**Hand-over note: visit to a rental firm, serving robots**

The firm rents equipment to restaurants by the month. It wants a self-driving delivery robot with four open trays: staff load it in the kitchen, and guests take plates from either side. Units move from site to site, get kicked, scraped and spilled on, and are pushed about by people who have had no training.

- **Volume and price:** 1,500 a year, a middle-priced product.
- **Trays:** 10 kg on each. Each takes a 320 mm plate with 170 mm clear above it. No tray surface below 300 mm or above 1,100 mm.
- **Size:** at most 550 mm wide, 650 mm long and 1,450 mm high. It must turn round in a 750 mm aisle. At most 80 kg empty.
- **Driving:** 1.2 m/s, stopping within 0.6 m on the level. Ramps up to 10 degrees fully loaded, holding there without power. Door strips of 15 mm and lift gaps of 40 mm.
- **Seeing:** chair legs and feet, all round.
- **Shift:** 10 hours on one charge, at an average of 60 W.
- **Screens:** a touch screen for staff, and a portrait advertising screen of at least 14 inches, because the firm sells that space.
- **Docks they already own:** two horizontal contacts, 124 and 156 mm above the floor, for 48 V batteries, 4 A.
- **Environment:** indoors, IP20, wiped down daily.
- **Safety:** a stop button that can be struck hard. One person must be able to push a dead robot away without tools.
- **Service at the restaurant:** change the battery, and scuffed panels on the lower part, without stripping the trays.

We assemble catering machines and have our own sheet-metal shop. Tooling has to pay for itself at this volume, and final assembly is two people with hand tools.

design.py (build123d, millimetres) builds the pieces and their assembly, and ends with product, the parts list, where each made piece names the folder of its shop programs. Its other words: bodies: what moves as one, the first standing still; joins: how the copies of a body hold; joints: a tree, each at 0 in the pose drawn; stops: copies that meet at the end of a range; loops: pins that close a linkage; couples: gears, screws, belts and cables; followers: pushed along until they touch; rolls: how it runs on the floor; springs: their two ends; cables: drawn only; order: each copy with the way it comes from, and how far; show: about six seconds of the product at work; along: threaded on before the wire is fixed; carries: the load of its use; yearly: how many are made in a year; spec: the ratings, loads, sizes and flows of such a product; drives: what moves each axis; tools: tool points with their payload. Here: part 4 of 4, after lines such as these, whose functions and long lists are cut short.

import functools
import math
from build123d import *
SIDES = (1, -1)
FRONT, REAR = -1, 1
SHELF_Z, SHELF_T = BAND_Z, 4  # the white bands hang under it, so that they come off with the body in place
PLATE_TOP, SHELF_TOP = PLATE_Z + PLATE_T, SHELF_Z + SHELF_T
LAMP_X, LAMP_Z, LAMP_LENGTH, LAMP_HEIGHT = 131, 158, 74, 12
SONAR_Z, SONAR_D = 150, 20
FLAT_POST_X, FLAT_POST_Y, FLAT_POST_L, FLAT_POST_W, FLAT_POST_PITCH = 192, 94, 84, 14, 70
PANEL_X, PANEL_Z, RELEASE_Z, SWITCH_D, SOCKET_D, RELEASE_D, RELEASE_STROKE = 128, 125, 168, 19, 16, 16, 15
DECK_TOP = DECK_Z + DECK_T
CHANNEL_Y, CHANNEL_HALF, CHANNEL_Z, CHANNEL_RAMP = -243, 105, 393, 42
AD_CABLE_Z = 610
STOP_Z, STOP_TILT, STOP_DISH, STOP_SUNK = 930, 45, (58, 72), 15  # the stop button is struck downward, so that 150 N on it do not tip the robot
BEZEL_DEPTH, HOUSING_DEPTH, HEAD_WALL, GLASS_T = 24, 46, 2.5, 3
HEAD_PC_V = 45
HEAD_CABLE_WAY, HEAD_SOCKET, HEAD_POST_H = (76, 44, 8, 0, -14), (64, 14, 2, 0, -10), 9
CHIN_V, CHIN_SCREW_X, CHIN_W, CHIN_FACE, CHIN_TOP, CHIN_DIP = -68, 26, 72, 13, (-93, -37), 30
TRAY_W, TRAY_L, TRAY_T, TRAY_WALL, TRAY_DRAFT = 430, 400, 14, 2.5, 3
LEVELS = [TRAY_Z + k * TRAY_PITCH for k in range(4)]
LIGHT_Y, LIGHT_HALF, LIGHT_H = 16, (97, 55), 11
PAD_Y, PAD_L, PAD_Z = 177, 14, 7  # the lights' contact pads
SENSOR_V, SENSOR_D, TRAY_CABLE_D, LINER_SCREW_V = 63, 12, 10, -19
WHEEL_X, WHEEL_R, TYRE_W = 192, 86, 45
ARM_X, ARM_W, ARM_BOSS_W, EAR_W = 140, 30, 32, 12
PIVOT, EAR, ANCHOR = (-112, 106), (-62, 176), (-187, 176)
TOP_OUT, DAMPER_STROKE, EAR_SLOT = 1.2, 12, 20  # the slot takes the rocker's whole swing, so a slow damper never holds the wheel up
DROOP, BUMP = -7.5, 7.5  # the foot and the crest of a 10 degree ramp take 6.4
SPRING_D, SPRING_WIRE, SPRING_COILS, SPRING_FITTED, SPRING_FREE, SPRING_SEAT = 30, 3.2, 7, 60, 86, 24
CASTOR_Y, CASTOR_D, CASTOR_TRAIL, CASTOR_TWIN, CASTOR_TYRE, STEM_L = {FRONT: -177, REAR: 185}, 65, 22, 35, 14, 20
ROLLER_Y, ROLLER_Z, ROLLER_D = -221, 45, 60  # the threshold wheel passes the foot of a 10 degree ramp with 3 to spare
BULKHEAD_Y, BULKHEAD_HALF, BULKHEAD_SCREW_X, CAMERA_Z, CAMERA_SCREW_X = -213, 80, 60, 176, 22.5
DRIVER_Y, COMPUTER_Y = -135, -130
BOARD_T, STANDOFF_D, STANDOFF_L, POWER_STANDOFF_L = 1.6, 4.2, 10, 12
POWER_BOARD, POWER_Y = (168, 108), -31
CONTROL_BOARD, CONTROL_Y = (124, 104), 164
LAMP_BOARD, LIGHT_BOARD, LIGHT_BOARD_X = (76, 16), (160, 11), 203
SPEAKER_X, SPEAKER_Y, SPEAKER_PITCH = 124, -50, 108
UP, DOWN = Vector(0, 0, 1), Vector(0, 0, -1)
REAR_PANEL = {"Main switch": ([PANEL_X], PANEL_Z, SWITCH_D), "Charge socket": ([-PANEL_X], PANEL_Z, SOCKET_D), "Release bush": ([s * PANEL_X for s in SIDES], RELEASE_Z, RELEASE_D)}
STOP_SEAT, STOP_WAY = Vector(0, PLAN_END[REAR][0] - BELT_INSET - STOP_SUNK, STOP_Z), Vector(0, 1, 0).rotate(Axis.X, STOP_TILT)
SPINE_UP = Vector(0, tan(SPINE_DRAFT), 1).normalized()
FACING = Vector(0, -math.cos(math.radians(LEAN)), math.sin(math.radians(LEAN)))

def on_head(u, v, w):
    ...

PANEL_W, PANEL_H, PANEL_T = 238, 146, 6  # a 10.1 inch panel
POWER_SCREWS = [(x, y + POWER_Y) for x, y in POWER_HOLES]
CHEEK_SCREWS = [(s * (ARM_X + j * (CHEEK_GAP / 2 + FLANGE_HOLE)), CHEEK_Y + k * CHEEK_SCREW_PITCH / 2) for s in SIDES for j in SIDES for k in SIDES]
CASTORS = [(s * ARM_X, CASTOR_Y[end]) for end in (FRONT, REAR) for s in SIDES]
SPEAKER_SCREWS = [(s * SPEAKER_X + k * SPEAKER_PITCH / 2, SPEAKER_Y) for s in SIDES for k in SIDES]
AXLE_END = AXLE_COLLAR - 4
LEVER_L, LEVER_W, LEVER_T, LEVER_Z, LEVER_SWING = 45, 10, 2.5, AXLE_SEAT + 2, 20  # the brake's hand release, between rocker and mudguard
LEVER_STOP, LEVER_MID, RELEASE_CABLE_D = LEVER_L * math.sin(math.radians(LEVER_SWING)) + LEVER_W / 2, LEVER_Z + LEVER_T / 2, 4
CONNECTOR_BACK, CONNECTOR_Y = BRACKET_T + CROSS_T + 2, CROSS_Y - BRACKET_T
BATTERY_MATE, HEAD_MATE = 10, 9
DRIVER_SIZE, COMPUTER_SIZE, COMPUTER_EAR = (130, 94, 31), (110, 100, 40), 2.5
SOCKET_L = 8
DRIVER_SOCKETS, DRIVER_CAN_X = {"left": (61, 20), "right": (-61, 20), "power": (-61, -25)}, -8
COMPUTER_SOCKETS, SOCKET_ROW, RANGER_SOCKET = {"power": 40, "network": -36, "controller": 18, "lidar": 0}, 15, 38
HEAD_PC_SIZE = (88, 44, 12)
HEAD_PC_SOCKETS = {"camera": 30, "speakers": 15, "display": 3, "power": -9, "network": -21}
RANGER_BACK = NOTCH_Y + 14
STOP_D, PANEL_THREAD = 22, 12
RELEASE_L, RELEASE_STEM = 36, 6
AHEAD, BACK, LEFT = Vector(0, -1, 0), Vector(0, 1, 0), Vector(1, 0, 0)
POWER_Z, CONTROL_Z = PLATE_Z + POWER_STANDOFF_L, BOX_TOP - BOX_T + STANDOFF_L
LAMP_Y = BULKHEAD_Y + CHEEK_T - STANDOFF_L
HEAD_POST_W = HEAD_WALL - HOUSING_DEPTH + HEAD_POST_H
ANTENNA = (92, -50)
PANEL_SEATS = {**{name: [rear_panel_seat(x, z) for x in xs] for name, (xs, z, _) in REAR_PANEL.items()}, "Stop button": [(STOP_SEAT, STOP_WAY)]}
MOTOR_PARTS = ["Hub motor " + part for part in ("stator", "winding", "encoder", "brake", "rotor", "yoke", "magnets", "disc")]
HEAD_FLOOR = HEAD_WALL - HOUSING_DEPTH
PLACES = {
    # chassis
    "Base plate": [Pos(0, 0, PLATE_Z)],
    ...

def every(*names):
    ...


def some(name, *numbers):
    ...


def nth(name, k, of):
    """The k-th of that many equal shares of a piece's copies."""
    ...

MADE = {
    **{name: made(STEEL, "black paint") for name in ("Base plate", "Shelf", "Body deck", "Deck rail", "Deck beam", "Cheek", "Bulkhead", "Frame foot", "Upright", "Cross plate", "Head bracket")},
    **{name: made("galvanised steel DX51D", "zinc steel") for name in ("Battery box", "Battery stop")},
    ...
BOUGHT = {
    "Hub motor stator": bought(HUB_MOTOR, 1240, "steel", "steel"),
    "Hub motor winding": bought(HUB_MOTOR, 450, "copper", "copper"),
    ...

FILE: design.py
STANDARD = {  # machine screws that have no lock nut carry a nylon locking patch
    "ISO7380 M3x5": ["Terminal screw"],
    "DIN137 M3": ["Terminal washer"],
    "ISO7380 M3x6": ["Power board screw", "Controller screw", "Lamp screw", "Lower camera screw", "Upper camera screw", "Computer screw", "Contact screw", "Speaker screw", "Display screw", "Neck liner screw"],
    "ISO7380 M3x10": ["Driver screw"],
    "ISO7380 M3x20": ["Lidar screw"],
    "ISO7380 M4x6": ["Column liner screw", "Spine liner screw"],
    "ISO7380 M4x8": ["Bumper screw", "Band screw", "Base top screw", "Spine screw", "Deck cover screw", "Belt screw", "Mudguard screw", "Battery stop screw", "Contact panel screw"],
    "ISO7380 M4x10": ["Battery box screw"],
    "CLINCH M4": ["Battery box nut"],
    "ISO7380 M4x12": ["Lap screw"],
    "ISO10511 M4": ["Lap nut"],
    "ISO7380 M4x40": ["Head screw"],
    "ISO7380 M5x8": ["Threshold screw"],
    "ISO7380 M5x10": ["Tray screw", "Bracket screw"],
    "ISO7380 M6x12": ["Lower cheek screw"],
    "ISO4762 M6x25": ["Axle cap screw"],
    "ISO4762 M6x12": ["Shelf screw", "Lower pillar screw", "Upper pillar screw", "Lower post screw", "Upper post screw"],
    "ISO4762 M6x16": ["Foot screw"],
    "CLINCH M6": ["Cheek nut", "Bulkhead nut", "Deck nut"],
    "ISO4762 M8x55": ["Pivot bolt"],
    "TAPPING 2.9x9.5": ["Interface screw", "Carrier screw"],
    "TAPPING 4.2x16": ["Column screw", "Arch screw", "Bezel screw"],
    "ISO7040 M8": ["Pivot nut"],
    "ISO7040 M12": ["Castor nut"],
    "DIN6799 6": ["Clevis clip"],
    "STANDOFF M3x10": ["Controller standoff", "Lamp standoff"],
    "STANDOFF M3x12": ["Power standoff"],
    "INSERT M4x8": ["Head insert"],
}
PIECES = {
    **{name: {"folder": name.lower().replace(" ", "_"), **piece} for name, piece in MADE.items()},
    **BOUGHT,
    **{name: {"bought": size, **({"finish": "blackened steel"} if size.startswith(("ISO7380", "TAPPING")) else {})} for size, names in STANDARD.items() for name in names},
}

HANDS = list(enumerate(("left", "right")))
CORNERS = ["front left", "front right", "rear left", "rear right"]
BODIES, JOINTS, STOPS, LOOPS, FOLLOWERS, COUPLES, SPRINGS = {"chassis": ["Base plate-1"]}, [], [], [], [], [], []
for k, hand in HANDS:
    x, own = SIDES[k] * ARM_X, lambda *names: [copy for name in names for copy in nth(name, k, 2)]
    BODIES[f"{hand} arm"] = own("Suspension arm", "Pivot bush", *MOTOR_PARTS[:4], "Axle cap", "Axle cap screw") + some("Castor stem", k + 1)
    BODIES[f"{hand} wheel"] = own(*MOTOR_PARTS[4:], "Hub motor bearing", "Tyre")
    BODIES[f"{hand} damper"] = own("Damper body", "Suspension spring")
    BODIES[f"{hand} damper rod"] = own("Damper rod", "Damper fork", "Clevis pin", "Clevis clip")
    BODIES[f"{hand} brake lever"], BODIES[f"{hand} release knob"] = own("Hub motor lever"), own("Release knob")
    seat, out = PANEL_SEATS["Release bush"][k]
    JOINTS += [
        {"name": f"{hand} release", "type": "slide", "on": "chassis", "moves": f"{hand} release knob", "at": list(seat - out * PANEL_THREAD), "axis": list(out), "range": [0, RELEASE_STROKE], "holds_by": own("Release bush", "Release knob")},
        {"name": f"{hand} brake lever", "type": "hinge", "on": f"{hand} arm", "moves": f"{hand} brake lever", "at": [SIDES[k] * (WHEEL_X + LEVER_MID), 0, WHEEL_R], "axis": [1, 0, 0], "range": [-LEVER_SWING, 0]},
        {"name": f"{hand} suspension", "type": "hinge", "on": "chassis", "moves": f"{hand} arm", "at": [x, *PIVOT], "axis": [1, 0, 0], "range": [DROOP, BUMP], "holds_by": "load"},
        {"name": f"{hand} wheel", "type": "hinge", "on": f"{hand} arm", "moves": f"{hand} wheel", "at": [SIDES[k] * WHEEL_X, 0, WHEEL_R], "axis": [1, 0, 0]},
        {"name": f"{hand} damper swing", "type": "hinge", "on": "chassis", "moves": f"{hand} damper", "at": [x, *ANCHOR], "axis": [1, 0, 0], "range": [-3.5, 3.5]},
        {"name": f"{hand} damper stroke", "type": "slide", "on": f"{hand} damper", "moves": f"{hand} damper rod", "at": [x, ANCHOR[0] + 55, ANCHOR[1]], "axis": [0, 1, 0], "range": [-DAMPER_STROKE, TOP_OUT]},
    ]
    STOPS += [{"joint": f"{hand} suspension", "at": angle, "between": [own("Suspension arm")[0], buffer]} for angle, buffer in zip((DROOP, BUMP), own("Buffer"))]
    LOOPS += [{"type": "slot", "between": [f"{hand} arm", f"{hand} damper rod"], "at": [x, *EAR], "axis": [1, 0, 0], "along": [0, 1, 0]}]
    FOLLOWERS += [{"joint": f"{hand} damper stroke", "between": own("Clevis pin", "Suspension arm"), "toward": 1}]
    COUPLES += [{"follows": f"{hand} brake lever", "drive": f"{hand} release", "ratio": -LEVER_SWING / RELEASE_STROKE, "cable": True}]
    SPRINGS += [{"copy": own("Suspension spring")[0], "from": [f"{hand} damper", [x, ANCHOR[0] + SPRING_SEAT, ANCHOR[1]]], "to": [f"{hand} damper rod", [x, ANCHOR[0] + SPRING_SEAT + SPRING_FITTED, ANCHOR[1]]]}]
for k, (corner, (x, y), carrier) in enumerate(zip(CORNERS, CASTORS, ("left arm", "right arm", "chassis", "chassis")), 1):
    BODIES[f"{corner} fork"], BODIES[f"{corner} castor"] = some("Castor fork", k), some("Castor wheels", k)
    JOINTS += [
        {"name": f"{corner} swivel", "type": "hinge", "on": carrier, "moves": f"{corner} fork", "at": [x, y, CASTOR_D], "axis": [0, 0, 1]},
        {"name": f"{corner} castor", "type": "hinge", "on": f"{corner} fork", "moves": f"{corner} castor", "at": [x, y + CASTOR_TRAIL, CASTOR_D / 2], "axis": [1, 0, 0]},
    ]
BODIES["threshold wheel"] = every("Threshold wheel")
JOINTS += [{"name": "threshold wheel", "type": "hinge", "on": "chassis", "moves": "threshold wheel", "at": [0, ROLLER_Y, ROLLER_Z], "axis": [1, 0, 0]}]


def joined(kind, pieces, onto):
    """Joins each copy to its mate; the mates share the copies evenly."""
    return [[copy, onto[k * len(onto) // len(pieces)], kind] for k, copy in enumerate(pieces)]


JOINS = [
    # MIG fillet welds
    *joined("weld", every("Upright"), every("Frame foot")),
    *[[plate_, tube, "weld"] for k in range(2) for plate_ in nth("Cross plate", k, 2) for tube in nth("Upright", k, 2)],
    *joined("weld", nth("Upright", 0, 2), every("Head bracket")),
    *joined("weld", every("Deck rail", "Deck beam"), every("Body deck")),  # in stitches
    *joined("press", every("Pivot bush"), every("Suspension arm")),
    *joined("snap", every("Tray connector"), nth("Tray bracket", 1, 2)),
    *joined("snap", every("Battery socket", "Head socket", "Head plug"), every("Battery box", "Head housing", "Head socket")),
    # nuts and standoffs clinch into the sheet, and the knurled inserts are set hot; their barbs are left out
    *joined("press", every("Cheek nut"), every("Cheek")),
    *joined("press", every("Bulkhead nut"), every("Bulkhead")),
    *joined("press", every("Deck nut"), every("Body deck")),
    *joined("press", every("Power standoff"), every("Base plate")),
    *joined("press", every("Controller standoff", "Battery box nut"), every("Battery box")),
    *joined("press", every("Lamp standoff"), every("Bulkhead")),
    *joined("press", every("Head insert"), every("Head housing")),
    *joined("press", every("Lidar seal"), every("Lidar")),  # squeezed by a sixth between lidar and collar
    *joined("glue", every("Belt lug"), every("Column shell", "Spine shell")),  # solvent cement, in a jig
    # lenses and sensors are bonded with flexible adhesive
    *joined("glue", every("Camera window", "Left lamp lens", "Right lamp lens", "Ultrasonic sensor", "Obstacle sensor", "Range sensor"), every("Base top")),
    *joined("glue", every("Tray sensor"), every("Column liner")),
    # cover glass, insets, pad, antenna and light strips stick on adhesive tape
    *joined("glue", every("Face display"), every("Head bezel")),
    *[join for band_ in ("Front band", "Rear band") for join in joined("glue", every("Left inset", "Right inset"), every(band_))],  # peeled and taped anew if a band comes off
    *joined("glue", every("Tray contact"), every("Tray")),
    *joined("glue", every("Battery pad"), every("Battery box")),
    *joined("glue", every("Antenna"), every("Head housing")),
    *joined("glue", every("Tray light board"), every("Tray carrier")),
    *joined("rests", every("Tray mat"), every("Tray")),
]


def put(pieces, way=None, travel=40):
    """A step of the assembly: a piece's name for all of its copies, or a list of copies."""
    step = {"put": every(pieces) if isinstance(pieces, str) else pieces}
    if isinstance(way, list):
        return {**step, "path": [list(move) for move in way]}
    return step if way is None else {**step, "from": list(way), "travel": travel}


def one_by_one(*names, travel=30):
    """Each copy, or each unit of several pieces, comes in along its own axis."""
    return [put(list(unit), Plane(place).z_dir, travel) for unit, place in zip(zip(*map(every, names)), PLACES[names[0]])]


def group(name, steps, way, travel=40):
    return [{"group": name, "steps": steps}, put(["@" + name], way, travel)]


def wheel_module(k, hand):
    out, own = LEFT * SIDES[k], lambda *names: [copy for name in names for copy in nth(name, k, 2)]
    steps = [
        put(own("Suspension arm")),
        put(own("Pivot bush")[:1], LEFT),
        put(own("Pivot bush")[1:], -LEFT),
        put(own("Pivot sleeve")[:1], -out, 50),
        *group(f"{hand} coil-over", [put(own("Damper body", "Damper rod")), put(own("Suspension spring"), BACK, 90), put(own("Damper fork"), BACK)], AHEAD, 60),
        put(own("Clevis pin"), out),
        put(own("Clevis clip"), UP, 25),
        put(own("Pivot sleeve")[1:], -out, 50),
    ]
    bolts = [step for bolt, nut, way in zip(own("Pivot bolt"), own("Pivot nut"), (out, -out)) for step in (put([bolt], way, 70), put([nut], -way, 25))]
    wheel = [put(own(*MOTOR_PARTS, "Hub motor lever", "Hub motor bearing", "Tyre"), DOWN, 180), put(own("Axle cap"), DOWN), put(own("Axle cap screw"), DOWN)]
    return [*group(f"{hand} rocker", steps, UP, 220), *bolts, *wheel]


def cheek(k):
    nuts = nth("Cheek nut", k, 4)
    return group(f"cheek {k + 1}", [put(nth("Cheek", k, 4)), put(nuts[:2], UP, 10), put(nuts[2:], DOWN, 10)], UP)


def frame(k, name):
    inward = AHEAD * (FRONT, REAR)[k]
    steps = [put(nth("Frame foot", k, 2)), put(nth("Upright", k, 2), UP), put(nth("Cross plate", k, 2), inward)]
    return group(name, steps + [put("Head bracket", inward)] * (k == 0), -inward, 60)


def tray(k):
    name, own = f"tray {k + 1}", lambda piece: nth(piece, k, len(LEVELS))
    lit = group(f"lit carrier {k + 1}", [put(own("Tray carrier")), put(own("Tray light board"), UP)], DOWN)
    steps = [put(own("Tray")), put(own("Tray lens") + own("Tray contact"), DOWN), *lit, put(own("Carrier screw"), DOWN, 20)]
    return [*group(name, steps, [UP * 14, LEFT * 500]), put(own("Tray screw"), UP, 30), put(own("Tray mat"), [UP * 25, LEFT * 500])]


ORDER = [
    put("Base plate"),
    put("Power standoff", DOWN),
    put("Buffer", UP),
    put(every("Threshold fork", "Threshold wheel"), DOWN),
    put("Threshold screw", DOWN, 20),
    *[step for k in range(4) for step in cheek(k)],
    put("Lower cheek screw", DOWN, 12),
    put("Pillar", UP),
    put("Lower pillar screw", DOWN),
    *[step for k, hand in HANDS for step in wheel_module(k, hand)],
    *[put([f"Castor {part}-{k}" for part in ("stem", "fork", "wheels")], DOWN) for k in range(1, 5)],
    put("Castor nut", UP),
    put("Mudguard", UP, 120),
    put("Mudguard screw", UP),
    put("Power board", UP, 120),
    put("Power board screw", UP),
    *group(
        "shelf",
        [
            put("Shelf"),
            put(every("Front post", "Flat post"), UP),
            put("Lower post screw", DOWN),
            *group("sensor bulkhead", [put("Bulkhead"), put("Bulkhead nut", DOWN, 10), put("Lamp standoff", BACK), put("Lamp board", AHEAD), put("Lamp screw", AHEAD), put("Lower depth camera", AHEAD), put("Lower camera screw", BACK)], DOWN),
            put(every("Shelf screw")[len(CHEEK_SCREWS) :], UP),
        ],
        UP,
        120,
    ),
    put(every("Shelf screw")[: len(CHEEK_SCREWS)] + every("Upper pillar screw"), UP),
    *group("fascia", [put("Base top"), put(every("Camera window", "Left lamp lens", "Right lamp lens", "Range sensor"), BACK, 20), put("Ultrasonic sensor", AHEAD), *one_by_one("Obstacle sensor")], [AHEAD * 0.5, UP * 140]),
    put("Base top screw", UP),
    put("Lidar", UP, 70),
    put("Lidar screw", UP),
    put("Lidar seal", UP),
    *group("deck", [put("Body deck"), put("Deck rail", DOWN), put("Deck beam", UP), put("Deck nut", DOWN, 10)], UP),
    put("Upper post screw", UP),
    put("Speaker", UP),
    put("Speaker screw", UP),
    *frame(0, "front frame"),
    *frame(1, "rear frame"),
    *[put(nth("Foot screw", k, 2)[::2], [UP * 20, BACK * end * 90]) for k, end in enumerate((FRONT, REAR))],
    put(every("Foot screw")[1::2], UP, 20),
    *group("column", [put("Column shell"), put(nth("Belt lug", 0, 2), BACK), put("Advertising display", AHEAD), put("Display screw", BACK)], AHEAD, 300),
    put("Column screw", BACK),
    *group("spine", [put("Spine shell"), put(nth("Belt lug", 1, 2), AHEAD), put("Stop button", STOP_WAY, 50), put("Stop button nut", -STOP_WAY, 25)], BACK, 300),
    put("Spine screw", BACK, 70),
    put("Belt screw", UP),
    put("Neck shell", FACING, 120),
    *group(
        "head",
        [
            put("Head housing"),
            put("Head insert", -FACING),
            put("Upper depth camera", -FACING),
            put(every("Interface computer", "Head socket", "Antenna"), FACING),
            put(every("Interface screw", "Upper camera screw"), FACING),
            *group("face", [put("Head bezel"), put("Face display", FACING)], FACING),
            put("Bezel screw", -FACING),
            put("Head plug", -FACING),  # the column's harness is drawn out through the neck for this
        ],
        FACING,
    ),
    put("Head screw", -FACING, 50),
    put("Arch", UP, 80),
    put(nth("Arch screw", 0, 2), DOWN, 30),
    put(nth("Arch screw", 1, 2), [SPINE_UP * -20, AHEAD * 90]),
    put("Neck liner", -FACING, 70),
    put("Neck liner screw", -FACING),
    *group("sensing liner", [put("Column liner"), put("Tray sensor", BACK)], BACK, 60),
    put("Column liner screw", BACK),
    put("Spine liner", AHEAD, 60),
    put("Spine liner screw", AHEAD),
    put("Deck cover", [UP * 60, LEFT * 500]),
    put("Deck cover screw", UP, 70),
    put(nth("Tray bracket", 0, 2), BACK, 30),
    *[step for k, (bracket, pins) in enumerate(zip(nth("Tray bracket", 1, 2), every("Tray connector")), 1) for step in group(f"wired bracket {k}", [put([bracket]), put([pins], AHEAD, 60)], AHEAD, 30)],
    *[put(nth("Bracket screw", k, 2), AHEAD * end, 30) for k, end in enumerate((FRONT, REAR))],
    *[step for k in range(len(LEVELS)) for step in tray(k)],
    # What follows comes off again for service, with the body left in place
    put("Navigation computer", [DOWN * 20, AHEAD * 15, DOWN * 51, AHEAD * 245]),
    put("Computer screw", DOWN, 20),
    put("Wheel driver", [UP * 2, AHEAD * 260]),
    put("Driver screw", DOWN, 20),
    *group(
        "battery cover",
        [
            put("Battery box"),
            put(nth("Battery box nut", 0, 2), UP, 10),
            put(nth("Battery box nut", 1, 2), AHEAD, 10),
            put("Controller standoff", DOWN),
            put("Battery pad", DOWN, 90),
            put("Battery socket", BACK),
            put("Controller board", UP),
            put("Controller screw", UP),
        ],
        [UP * 2, BACK * 300],
    ),
    put("Battery box screw", DOWN, 20),
    put("Front band", [DOWN * 41, AHEAD * 28, (AHEAD + DOWN) * 20, AHEAD * 280]),
    *group("rear panel", [put("Rear band"), *[step for unit in (["Main switch"], ["Charge socket"], ["Release bush", "Release knob"], *[[name + " nut"] for name in REAR_PANEL]) for step in one_by_one(*unit, travel=45)]], BACK, 300),
    put("Band screw", DOWN, 130),
    put("Left inset", LEFT),
    put("Right inset", -LEFT),
    put("Rear bumper", BACK, 320),
    put("Front bumper", AHEAD, 300),
    put("Bumper screw", DOWN),
    *[put([copy], [Plane(place).z_dir * 0.5, DOWN * 100]) for copy, place in zip(every("Lap nut"), PLACES["Lap nut"])],  # held in a spanner from below
    *one_by_one("Lap screw"),
    # The battery and its fuse are changed on the standing robot, with four screws from the rear
    put("Battery", BACK, 300),
    put("Battery stop", BACK, 80),
    put("Battery stop screw", BACK, 80),
    *group("contacts", [put("Contact panel"), put("Contact bar", BACK), *[put(name, AHEAD) for name in ("Contact screw", "Ring terminal", "Terminal washer", "Terminal screw")]], BACK, 80),
    put("Contact panel screw", BACK, 80),
]

# Supply rails
#   48 V pack (39 to 54.6 V, 700 Wh) with its own 30 A fuse; its gauge tells the controller charge, current and temperature by CAN.
#     Charged at 54.6 V, 4 A. Contact bars and socket each have their own fuse and diodes, so neither is live from the pack or from the other.
#     The controller senses both, and a charger in the socket holds the stop relay open.
#   48 V drive, 11 A rated: through a soft-start switch and the stop relay to the wheel driver; one lead to each hub motor carries phases, encoder and brake.
#     A resistor empties the node between them, so the relay closes dry; then the switch charges the driver at 3 to 4 A. The relay can break the driver's 30 A by itself.
#     At every start the controller tries each alone, half a second apart, and reads the rail back.
#     Stop button: its second contact has the controller brake; its first cuts the feed of switch, brakes and relay, which a capacitor holds for one second.
#     After a stop the controller arms them again only on a touch of the screen.
#   48 V brakes, 0.4 A: from between switch and relay through a 1 A fuse, so that a rolling motor cannot feed them. The controller lifts them to drive,
#     and a comparator on the stop button's feed drops them whatever it says. They stay down while the relay is not driven. Unfed, their springs hold 12 N m a wheel.
#     It lifts them with the whole pack voltage for half a second, then chops at 1 kHz to hold them at 34 V, 5 W each.
#     A knob on each side of the rear band pulls one off and locks, with no supply, so that the robot can be pushed. Before it drives, the controller
#     tries 4 N m against each closed brake, and stays where it is if a wheel turns.
#   48 V logic, 1 A: through a 3 A fuse and the main switch to the converters.
#   12 V base, 2 A: navigation computer, which feeds and reads lidar, lower camera and range sensor by USB; relay coil.
#   12 V head, 2 A: interface computer, which feeds both displays, upper camera, speakers and antenna.
#   12 V lights, 0.6 A, from a short-proof converter of their own: the controller switches the live side of each tray and of the lamps, each through a 0.2 A resettable fuse.
#   5 V, 0.5 A: controller, ultrasonic, obstacle and tray sensors. The controller commands the driver by CAN.
# The inertial sensor gives the slope, which limits speed and braking downhill to what a friction of 0.5 bears under any load:
#   1.2 m/s and 1.5 m/s2 on the level, 0.6 and 0.7 on 5 degrees, 0.3 and 0.08 on 10. These stops take 0.5, 0.3 and 0.6 m.
# Mean power: electronics 30 W, lights and sensors 4, converters 5, driver and relay 4.5; driving half of the time adds 12 for the wheels and 5 for the brakes.
#   That is 60 W, so nine tenths of the pack last 10.5 hours.
# Leads are drawn without their service loops and ties, and with all their cores in one sheath


def lead(d, colour, *corners, start="chassis", carried=0):
    """A cable along straight runs between corners, bent at a little over three diameters; its first bends may be carried by the body that it starts on."""
    spots = [Vector(p) for p in corners]
    ways = [(b - a).normalized() for a, b in zip(spots, spots[1:])]
    through = [[start, list(spots[0]), list(ways[0])]]
    for k, (spot, a, b) in enumerate(zip(spots[1:], ways, ways[1:])):
        leg, body = 3.3 * d * math.tan(math.radians(a.get_angle(b)) / 2), start if k < carried else "chassis"
        through += [[body, list(spot - a * leg), list(a)], [body, list(spot + b * leg), list(b)]]
    return {"d": d, "finish": f"{colour} rubber", "through": [*through, ["chassis", list(spots[-1]), list(ways[-1])]]}


# Middles of the power board's plugs, in its own coordinates
POWER_PLUGS = {
    "battery": (0, 35),
    **{name: (x, 47) for name, x in (("charge", -60), ("socket", -38), ("switch", 16), ("controller", 55))},
    **{name: (x, -47) for name, x in (("stop", -58), ("driver", -24), ("brake right", 6), ("brake left", 18), ("computer", 44), ("head", 64))},
}
# The controller lies close under the shelf, so its plugs go in level, from the open bays beside and behind the battery: the way out of each, and its place on that edge
CONTROL_PLUGS = {
    **{name: (LEFT, at) for name, at in (("lamp left", -37), ("eyes left", -25), ("tray sensors", -8), ("computer", 8), ("tray 1", 21), ("tray 3", 35))},
    **{name: (-LEFT, at) for name, at in (("lamp right", -37), ("eyes right", -25), ("sonar", -10), ("driver", 5), ("tray 2", 21), ("tray 4", 35))},
    **{name: (BACK, at) for name, at in (("battery", -38), ("debug", -16), ("power", 24))},
}
PLUG_H = 8


def at_power(name, z=None):
    return Vector(POWER_PLUGS[name][0], POWER_PLUGS[name][1] + POWER_Y, z or POWER_Z + BOARD_T + PLUG_H)


def on_controller(name, out):
    """A point on a plug's axis, so far outside the board's edge, in the board's coordinates."""
    way, at = CONTROL_PLUGS[name]
    return Vector(at, CONTROL_BOARD[1] / 2 + out) if way.Y else Vector(way.X * (CONTROL_BOARD[0] / 2 + out), at)


def into_controller(name, out):
    return [on_controller(name, reach) + Vector(0, CONTROL_Y, CONTROL_Z + BOARD_T + 3) for reach in (out, 0)]


def down_to_power(name, z):
    return at_power(name, z), at_power(name)


def down_to_driver(name, z):
    x, y = DRIVER_SOCKETS[name]
    return (x, y + DRIVER_Y, z), (x, y + DRIVER_Y, PLATE_TOP + DRIVER_SIZE[2] + SOCKET_L)


def into_computer(name, y):
    return (COMPUTER_SOCKETS[name], y, COMPUTER_MID), (COMPUTER_SOCKETS[name], COMPUTER_Y + COMPUTER_SIZE[1] / 2 + SOCKET_L, COMPUTER_MID)


def behind(name, depth, k=0):
    return (PLACES[name][k] * Pos(0, 0, -depth)).position


def from_contact(k):
    barrel_ = PLACES["Ring terminal"][k] * Pos(8, 0, 8)
    return barrel_.position, (barrel_ * Pos(0, 0, 11)).position


def through_post(side, y, above, below):
    return (side * FLAT_POST_X, y, above), (side * FLAT_POST_X, y, below)


def in_the_head(name, k):
    """From a socket of the interface computer to the head's panel socket."""
    u, w = HEAD_PC_SOCKETS[name], HEAD_POST_W + 7
    return lead(2.5, "black", on_head(u, HEAD_PC_V - HEAD_PC_SIZE[1] / 2 - SOCKET_L, w), on_head(u, 5, w), on_head(k * 6, HEAD_SOCKET[4], w), on_head(k * 6, HEAD_SOCKET[4], HEAD_FLOOR + 1.5))


def from_head(u):
    """From the head's plug through the neck and down the column, between its uprights."""
    return on_head(u, HEAD_SOCKET[4], HEAD_FLOOR - HEAD_MATE - 4), on_head(u, HEAD_SOCKET[4], -72), (u, -228, 1100)


def tray_light_leads(k):
    """From each light board to the tray's pads, and in one sheath from the spring pins down to the controller."""
    z, side, x, y = LEVELS[k] + PAD_Z + 1.4, SIDES[k % 2], 31 + 4 * (k // 2), 104 + 6 * (k // 2)
    in_tray = [[(s * (LIGHT_BOARD_X - LIGHT_BOARD[1] / 2 + 1), LIGHT_Y, z), (s * 182, LIGHT_Y, z), (s * 182, 158, z), (s * 2, 158, z), (s * 2, PAD_Y - PAD_L / 2, z)] for s in SIDES]
    in_spine = (0, CONNECTOR_Y + CONNECTOR_BACK, z), (0, 232, z), (side * x, 232, z), (side * x, 232, 286), (side * x, 200, 286)
    in_base = (side * 150, y, 186), *into_controller(f"tray {k + 1}", 40 + 6 * (k // 2))
    return *[lead(2.5, "grey", *way) for way in in_tray], lead(3, "grey", *in_spine, *through_post(side, y, 286, 186), *in_base)


def release_cable(k, hand):
    """From the brake's lever through its stop, along the mudguard and into the knob's bush."""
    x, z, out = SIDES[k] * (WHEEL_X + LEVER_MID + 0.5), WHEEL_R + LEVER_L - 1, PANEL_SEATS["Release bush"][k][1]
    cable = lead(RELEASE_CABLE_D, "black", (x, LEVER_STOP + 3, z), (x, 50, z), (SIDES[k] * 112, 150, 160), behind("Release bush", RELEASE_L + 35, k), behind("Release bush", RELEASE_L, k), start=f"{hand} arm", carried=1)
    ends = [f"{hand} brake lever", [x, LEVER_W / 2, z], list(BACK)], [f"{hand} release knob", list(behind("Release bush", RELEASE_L - 4, k)), list(out)]
    return {**cable, "through": [ends[0], *cable["through"], ends[1]]}

def side_leads(k, hand):
    s, inner, outer = SIDES[k], 2 * k, 2 * k + 1
    speaker = (s * (SPEAKER_X - 25), SPEAKER_Y - 22, DECK_TOP + 14)
    return [
        lead(7, "black", (s * (WHEEL_X + AXLE_END + 2), 0, WHEEL_R), (s * 96, 0, WHEEL_R), (s * 96, 0, 136), (s * 96, -60, 152), *down_to_driver(hand, 152), start=f"{hand} arm", carried=2),
        lead(2.5, "black", *[Vector(spot) + BACK * 7 for spot in down_to_driver(hand, 140)[::-1]], (s * 40, -85, 140 + 6 * k), *down_to_power(f"brake {hand}", 140 + 6 * k)),  # the brake's pair branches off at the motor's plug
        lead(2.5, "grey", (s * LAMP_X, LAMP_Y - BOARD_T - 2, LAMP_Z + LAMP_BOARD[1] / 2 - 1), (s * LAMP_X, LAMP_Y - BOARD_T - 2, 186), (s * 88, -218, 186), (s * 88, -150, 186), (s * 80, 60, 186), *into_controller(f"lamp {hand}", 18)),
        lead(2, "grey", behind("Obstacle sensor", 10, outer), behind("Obstacle sensor", 22, outer) - UP * 8, behind("Obstacle sensor", 22, inner) - UP * 8, behind("Obstacle sensor", 10, inner)),
        lead(2, "grey", behind("Obstacle sensor", 10, inner), behind("Obstacle sensor", 20, inner) - UP * 8, (s * 92, -216, 190), (s * 92, -150, 190), (s * 84, 50, 190), *into_controller(f"eyes {hand}", 22)),
        lead(2.5, "black", *from_head(7 + 3 * k), (7 + 3 * k, -228, 284), (7 + 3 * k, -170, 284), Vector(speaker) + AHEAD * 30, speaker),
        release_cable(k, hand),
    ]


COMPUTER_MID = SHELF_Z - SOCKET_ROW
BATTERY_PLUG = behind("Battery socket", 8)
SENSOR_BACKS, SENSOR_CHAIN_X = [behind("Tray sensor", 6.5, k) + LEFT * SENSOR_D / 2 for k in range(len(LEVELS))], 84  # taped to the liner, beside the cross plates
CABLES = [
    lead(6, "red", BATTERY_PLUG, BATTERY_PLUG + AHEAD * 29, *down_to_power("battery", 114)),
    lead(2, "grey", BATTERY_PLUG - LEFT * 9, BATTERY_PLUG + Vector(-9, -8, 0), (-60, 11, 176), (-98, 40, 180), (-98, 232, 184), *into_controller("battery", 16)),
    lead(2.5, "green", (*POWER_SCREWS[0], POWER_Z + BOARD_T + 1.5), (*POWER_SCREWS[0], 174), (150, 30, 194), *through_post(1, 83, 194, 282), (*SPEAKER_SCREWS[0], 282), (*SPEAKER_SCREWS[0], DECK_TOP + 3.5)),  # bonds the body to the chassis
    lead(6, "red", *down_to_power("driver", 152)[::-1], *down_to_driver("power", 152)),
    lead(3, "red", *from_contact(0), (-60, 256, 162), (-100, 240, 162), (-100, 205, 162), (-82, 18, 150), *down_to_power("charge", 150)),
    lead(3, "black", *from_contact(1), (-60, 256, 122), (-104, 240, 122), (-104, 205, 122), (-78, 18, 140), *[spot + LEFT * 4 for spot in down_to_power("charge", 140)]),
    lead(4, "red", behind("Charge socket", 16), behind("Charge socket", 40), (-110, 190, 142), (-88, 24, 166), *down_to_power("socket", 166)),
    lead(4, "red", behind("Main switch", 30), behind("Main switch", 48), (104, 180, 142), (82, 20, 158), *down_to_power("switch", 158)),
    lead(4, "yellow", behind("Stop button", 28), behind("Stop button", 44), (41, 224, STOP_Z - 70), (41, 224, 292), (41, 76, 292), *through_post(1, 76, 292, 186), (150, 44, 186), (100, 30, 181), *down_to_power("stop", 172)),
    lead(5, "red", *down_to_power("controller", 186)[::-1], (96, 50, 192), (96, 240, 188), *into_controller("power", 24)),
    lead(4, "red", *down_to_power("computer", 135)[::-1], (40, -38, 135), *into_computer("power", -38)),
    lead(4, "red", *from_head(-4), (-4, -228, 292), (-4, -190, 292), *through_post(-1, 84, 296, 186), (-150, 46, 186), (-100, 20, 178), *down_to_power("head", 160)),
    lead(4, "blue", *from_head(-9), (-9, -228, 288), (-9, -190, 290), *through_post(-1, 74, 294, 192), (-150, 38, 192), *into_computer("network", -20)),
    *[in_the_head(name, k) for k, name in enumerate(("network", "power", "display", "speakers"), -1)],
    lead(3, "black", *from_head(1), (1, -224, AD_CABLE_Z), (1, CHANNEL_Y + SOCKET_L, AD_CABLE_Z)),
    lead(3, "grey", *into_controller("driver", 30)[::-1], (-92, 30, 180), (DRIVER_CAN_X, -25, 146), (DRIVER_CAN_X, -66, PLATE_TOP + 20), (DRIVER_CAN_X, DRIVER_Y + DRIVER_SIZE[1] / 2 + SOCKET_L, PLATE_TOP + 20)),
    lead(3, "grey", *into_controller("computer", 30)[::-1], (92, 30, 182), *into_computer("controller", -40)),
    lead(3, "black", (0, 0, SHELF_TOP - SOCKET_L), *into_computer("lidar", 0)),
    lead(4, "black", (0, BULKHEAD_Y + SOCKET_L, CAMERA_Z), (0, COMPUTER_Y - COMPUTER_SIZE[1] / 2 - SOCKET_L, CAMERA_Z)),
    lead(2.5, "black", *[(x, y, SHELF_TOP + 2.5) for x, y in ((0, RANGER_BACK), (0, -70), (104, -50))], (116, -50, 194), (80, -66, COMPUTER_MID), (80, COMPUTER_Y + RANGER_SOCKET, COMPUTER_MID), (COMPUTER_SIZE[0] / 2 + SOCKET_L, COMPUTER_Y + RANGER_SOCKET, COMPUTER_MID)),
    lead(2.5, "grey", behind("Ultrasonic sensor", 18), (0, -232, SONAR_Z), (0, -220, 141), (-21, -90, 141), (-88, 30, 184), *into_controller("sonar", 26)),
    *[lead(2, "grey", at, (SENSOR_CHAIN_X, at.Y, at.Z), (SENSOR_CHAIN_X, at.Y, below.Z + 3), below + UP * 3 - LEFT) for below, at in zip(SENSOR_BACKS, SENSOR_BACKS[1:])],
    lead(2, "grey", SENSOR_BACKS[0], *[(SENSOR_CHAIN_X, SENSOR_BACKS[0].Y, z) for z in (SENSOR_BACKS[0].Z, 298)], (SENSOR_CHAIN_X, -190, 298), *through_post(1, 90, 298, 187), (150, 90, 187), *into_controller("tray sensors", 34)),
    lead(2.5, "black", on_head(0, CHIN_V, 6 - HOUSING_DEPTH), *[on_head(u, v, HEAD_POST_W + 7) for u, v in ((0, CHIN_V), (HEAD_PC_SOCKETS["camera"], -30), (HEAD_PC_SOCKETS["camera"], HEAD_PC_V - HEAD_PC_SIZE[1] / 2 - SOCKET_L))]),
    lead(0.5, "orange", on_head(0, HEAD_PC_V, HEAD_POST_W + 12), on_head(0, HEAD_PC_V, 0.05 - GLASS_T - PANEL_T)),
    lead(1.2, "black", on_head(ANTENNA[0], ANTENNA[1] + 5, -42), on_head(ANTENNA[0], ANTENNA[1] + 20, -36), on_head(ANTENNA[0], HEAD_PC_V, -28), on_head(44, HEAD_PC_V, -28)),
    *[cable for k, hand in HANDS for cable in side_leads(k, hand)],
    *[cable for k in range(len(LEVELS)) for cable in tray_light_leads(k)],
]

TOP_SPEED = 1200  # mm/s
DRIVE_WHEELS = [[f"{hand} wheel", f"Tyre-{k + 1}"] for k, hand in HANDS]

product = {
    "name": "Four-tray restaurant delivery robot",
    "yearly": 1500,
    "pieces": PIECES,
    "bodies": BODIES,
    "joins": JOINS,
    "joints": JOINTS,
    "stops": STOPS,
    "loops": LOOPS,
    "followers": FOLLOWERS,
    "couples": COUPLES,
    "springs": SPRINGS,
    # A 10 degree ramp asks 5.6 N m of each motor empty and 8.9 at full load; at rest the brakes hold it with 8 of their 12.
    "drives": [{"joint": f"{hand} wheel", "by": [f"Hub motor stator-{k + 1}", f"Hub motor rotor-{k + 1}"], "rated": 9, "peak": 23, "speed": round(math.degrees(TOP_SPEED / WHEEL_R)), "brake": True} for k, hand in HANDS],
    "rolls": {"along": list(AHEAD), "wheels": DRIVE_WHEELS + [[f"{corner} castor", f"Castor wheels-{k}"] for k, corner in enumerate(CORNERS, 1)]},
    "tools": [{"on": copy, "at": [0, 0, z + TRAY_T], "payload_kg": 10} for copy, z in zip(every("Tray mat"), LEVELS)],
    "carries": [{"on": [copy], "newtons": 98} for copy in every("Tray")],
    "cables": CABLES,
    "order": ORDER,
    "show": [
        {"move": {"roll": 700}, "seconds": 2},
        {"light": True, "seconds": 1},
        {"move": {f"{corner} swivel": 180 for corner in CORNERS}, "seconds": 1},
        {"move": {"roll": 0}, "seconds": 2},
    ],
    "spec": {"size": [490, 580, 1290], "grams": 66000, "volts": 48, "watts": 60, "run_hours": 10, "ip": 20},
}
